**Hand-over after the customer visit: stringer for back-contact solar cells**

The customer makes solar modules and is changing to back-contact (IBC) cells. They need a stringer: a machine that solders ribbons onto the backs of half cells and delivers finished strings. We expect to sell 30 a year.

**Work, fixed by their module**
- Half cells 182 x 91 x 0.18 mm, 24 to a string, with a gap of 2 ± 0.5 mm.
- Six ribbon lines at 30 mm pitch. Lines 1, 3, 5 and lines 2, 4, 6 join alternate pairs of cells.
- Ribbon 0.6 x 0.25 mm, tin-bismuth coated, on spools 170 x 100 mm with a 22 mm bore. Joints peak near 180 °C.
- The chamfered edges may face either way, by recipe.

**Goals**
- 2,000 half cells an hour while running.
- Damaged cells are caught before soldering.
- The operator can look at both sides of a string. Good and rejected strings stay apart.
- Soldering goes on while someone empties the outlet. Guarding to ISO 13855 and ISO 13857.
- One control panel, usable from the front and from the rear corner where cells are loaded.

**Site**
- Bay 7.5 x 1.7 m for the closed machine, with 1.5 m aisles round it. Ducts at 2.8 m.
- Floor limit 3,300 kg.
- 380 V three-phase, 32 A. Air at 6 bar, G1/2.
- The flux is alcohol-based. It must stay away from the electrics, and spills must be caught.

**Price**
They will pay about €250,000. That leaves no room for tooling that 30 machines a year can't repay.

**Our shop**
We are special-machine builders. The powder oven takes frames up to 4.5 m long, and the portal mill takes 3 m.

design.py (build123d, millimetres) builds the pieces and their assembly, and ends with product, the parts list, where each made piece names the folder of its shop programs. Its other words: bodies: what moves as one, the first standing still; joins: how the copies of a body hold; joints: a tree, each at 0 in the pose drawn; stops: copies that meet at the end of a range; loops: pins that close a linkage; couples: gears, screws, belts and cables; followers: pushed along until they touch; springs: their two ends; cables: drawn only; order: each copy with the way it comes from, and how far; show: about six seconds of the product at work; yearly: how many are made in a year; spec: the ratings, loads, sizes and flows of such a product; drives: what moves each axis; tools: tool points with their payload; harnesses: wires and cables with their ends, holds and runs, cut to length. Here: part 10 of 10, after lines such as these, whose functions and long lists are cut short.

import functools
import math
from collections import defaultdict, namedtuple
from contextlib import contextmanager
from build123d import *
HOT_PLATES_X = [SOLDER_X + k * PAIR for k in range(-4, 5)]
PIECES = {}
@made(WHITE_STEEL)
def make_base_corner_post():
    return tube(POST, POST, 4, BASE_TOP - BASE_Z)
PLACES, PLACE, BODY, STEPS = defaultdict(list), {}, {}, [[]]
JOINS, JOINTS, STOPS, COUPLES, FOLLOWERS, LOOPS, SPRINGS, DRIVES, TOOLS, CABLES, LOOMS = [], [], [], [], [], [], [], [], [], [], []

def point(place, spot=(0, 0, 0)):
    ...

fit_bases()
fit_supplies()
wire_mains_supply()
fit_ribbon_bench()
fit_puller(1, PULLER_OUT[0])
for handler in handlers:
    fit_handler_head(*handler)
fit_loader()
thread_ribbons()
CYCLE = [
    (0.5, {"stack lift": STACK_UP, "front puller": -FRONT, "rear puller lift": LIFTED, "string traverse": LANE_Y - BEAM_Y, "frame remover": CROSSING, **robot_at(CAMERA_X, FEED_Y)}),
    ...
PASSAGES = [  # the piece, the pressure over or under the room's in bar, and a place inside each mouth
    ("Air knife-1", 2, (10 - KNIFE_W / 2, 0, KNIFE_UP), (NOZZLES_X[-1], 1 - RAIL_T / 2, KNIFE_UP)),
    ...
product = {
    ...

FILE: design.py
    "pieces": PIECES,
    "bodies": {body: [copy for copy in BODY if BODY[copy] == body] for body in dict.fromkeys(BODY.values())},
    "joins": JOINS,
    "joints": JOINTS,
    "stops": STOPS,
    "loops": LOOPS,
    "couples": COUPLES,
    "followers": FOLLOWERS,
    "springs": SPRINGS,
    "drives": DRIVES,
    "tools": TOOLS,
    # Supplies
    #   380 V 3N PE 50 Hz, 32 A from the works: 5x6 to the main switch and on to the terminal strip and the C32 breaker.
    #   Behind two contactors in series: C16 breakers for drives, lamps and hot plates, and the blower's motor breaker.
    #   Ahead of them: a C6 breaker for the fume fans and for the 24 V 30 A supply (20 A with all on), whose fuse module feeds each device.
    #   The controller has four channels: 3 A for CPU, sensors, camera and magnets; 2 A for valves and ejectors; and, through an auxiliary contact
    #     of each contactor, 6 A for the drum motors and 4 A for stack lift, stopper and flux pump. The safety controller feeds the tray lift's group.
    #   48 V 12 A from the stepper drive box, which takes 230 V 3 A from the drives' breaker.
    #   Earth: 6 mm2 from the earth block to a stud on each base and one on the hood; 1.0 to the lamp head's stud; a core to each other mains load.
    #   Air at 6 bar from the works, G1/2: 10x6.5 hose to filter, regulator and dump valve and on to the valve island, 6x4 on to the ejector bank.
    # Loads: drive or input, and cable
    #   10 servo motors (2 pullers, 2 frame handlers, 2 belts, picker, lamp head, string traverse and lift): two five-axis drives;
    #     one hybrid 8x0.5 each for power and feedback, which also feeds the brakes of lamp head and string lift.
    #   6 spool steppers and 6 dancer sensors: stepper drive box; 8x0.5 and 3x0.34. Turning beam's stepper: the drive on the rail; 8x0.5.
    #   Robot: its own controller, 230 V 5 A by 3x2.5; 16x0.5.
    #   3 drum motors, cassette stopper and its switch, stack and tray lifts, flux pump, 4 frame magnets, ring light, tower light: controller outputs, 24 V; 4x0.5, 3x0.34 or 2x0.25.
    #   6 lamps of 1000 W, their fan and 9 cartridges of 400 W: two heater controllers, 230 V; PTFE wires of 1.0, 3x0.5 silicone, and type K cable for each thermocouple.
    #   Suction blower 380 V 1.2 A, 4x1.5; 2 fume fans 230 V 0.15 A, 3x0.75; 2 door fans 24 V 0.75 A, 2x0.5.
    #   Valve island (9 cylinders, air knife, vacuum for picker and robot) and ejector bank: IO-Link, 24 V; 4x0.5 with M12 plugs.
    #   The 9 cylinders' reed switches: the valve island's inputs; 4x0.14. Pyrometer, string, frame and stack sensors: controller inputs; 3x0.34 or 3x0.14.
    #   Camera, touch panel, robot, drives and heater controllers: the controller's ports; Cat6.
    #   3 stop buttons and 7 door switches: safety controller, which stops all axes and the robot, and drops both contactors and the dump valve; 4x0.34.
    #   3 light curtains: safety controller, which stops only outlet belt, string traverse and lift, turning beam and tray lift; heat, air and vacuum stay on; 4x0.34.
    "cables": CABLES,
    "harnesses": [loom.entry for loom in LOOMS],
    "order": STEPS[0],
    "show": [{"move": move, "seconds": seconds} for seconds, move in CYCLE],
    "spec": {"size": [6795, 1990, 2500], "grams": 3000000, "volts": 380, "watts": 15000, "bar": 6, "range_c": [20, 250],
             "hot": {f"Cartridge heater-{k + 1}": 160 for k in range(len(HOT_PLATES_X))},
             "flows": [{"of": "air", "bar": bar, "in": point(PLACE[copy], inlet), "out": point(PLACE[copy], outlet)} for copy, bar, inlet, outlet in PASSAGES],
             "wetted": ["Flux chamber-1", "Spray bar-1", "Flux tank-1", "Spill tray-1"], "meets": ["isopropanol"], "mates": [["Air inlet-1", "G1/2"]]},
}
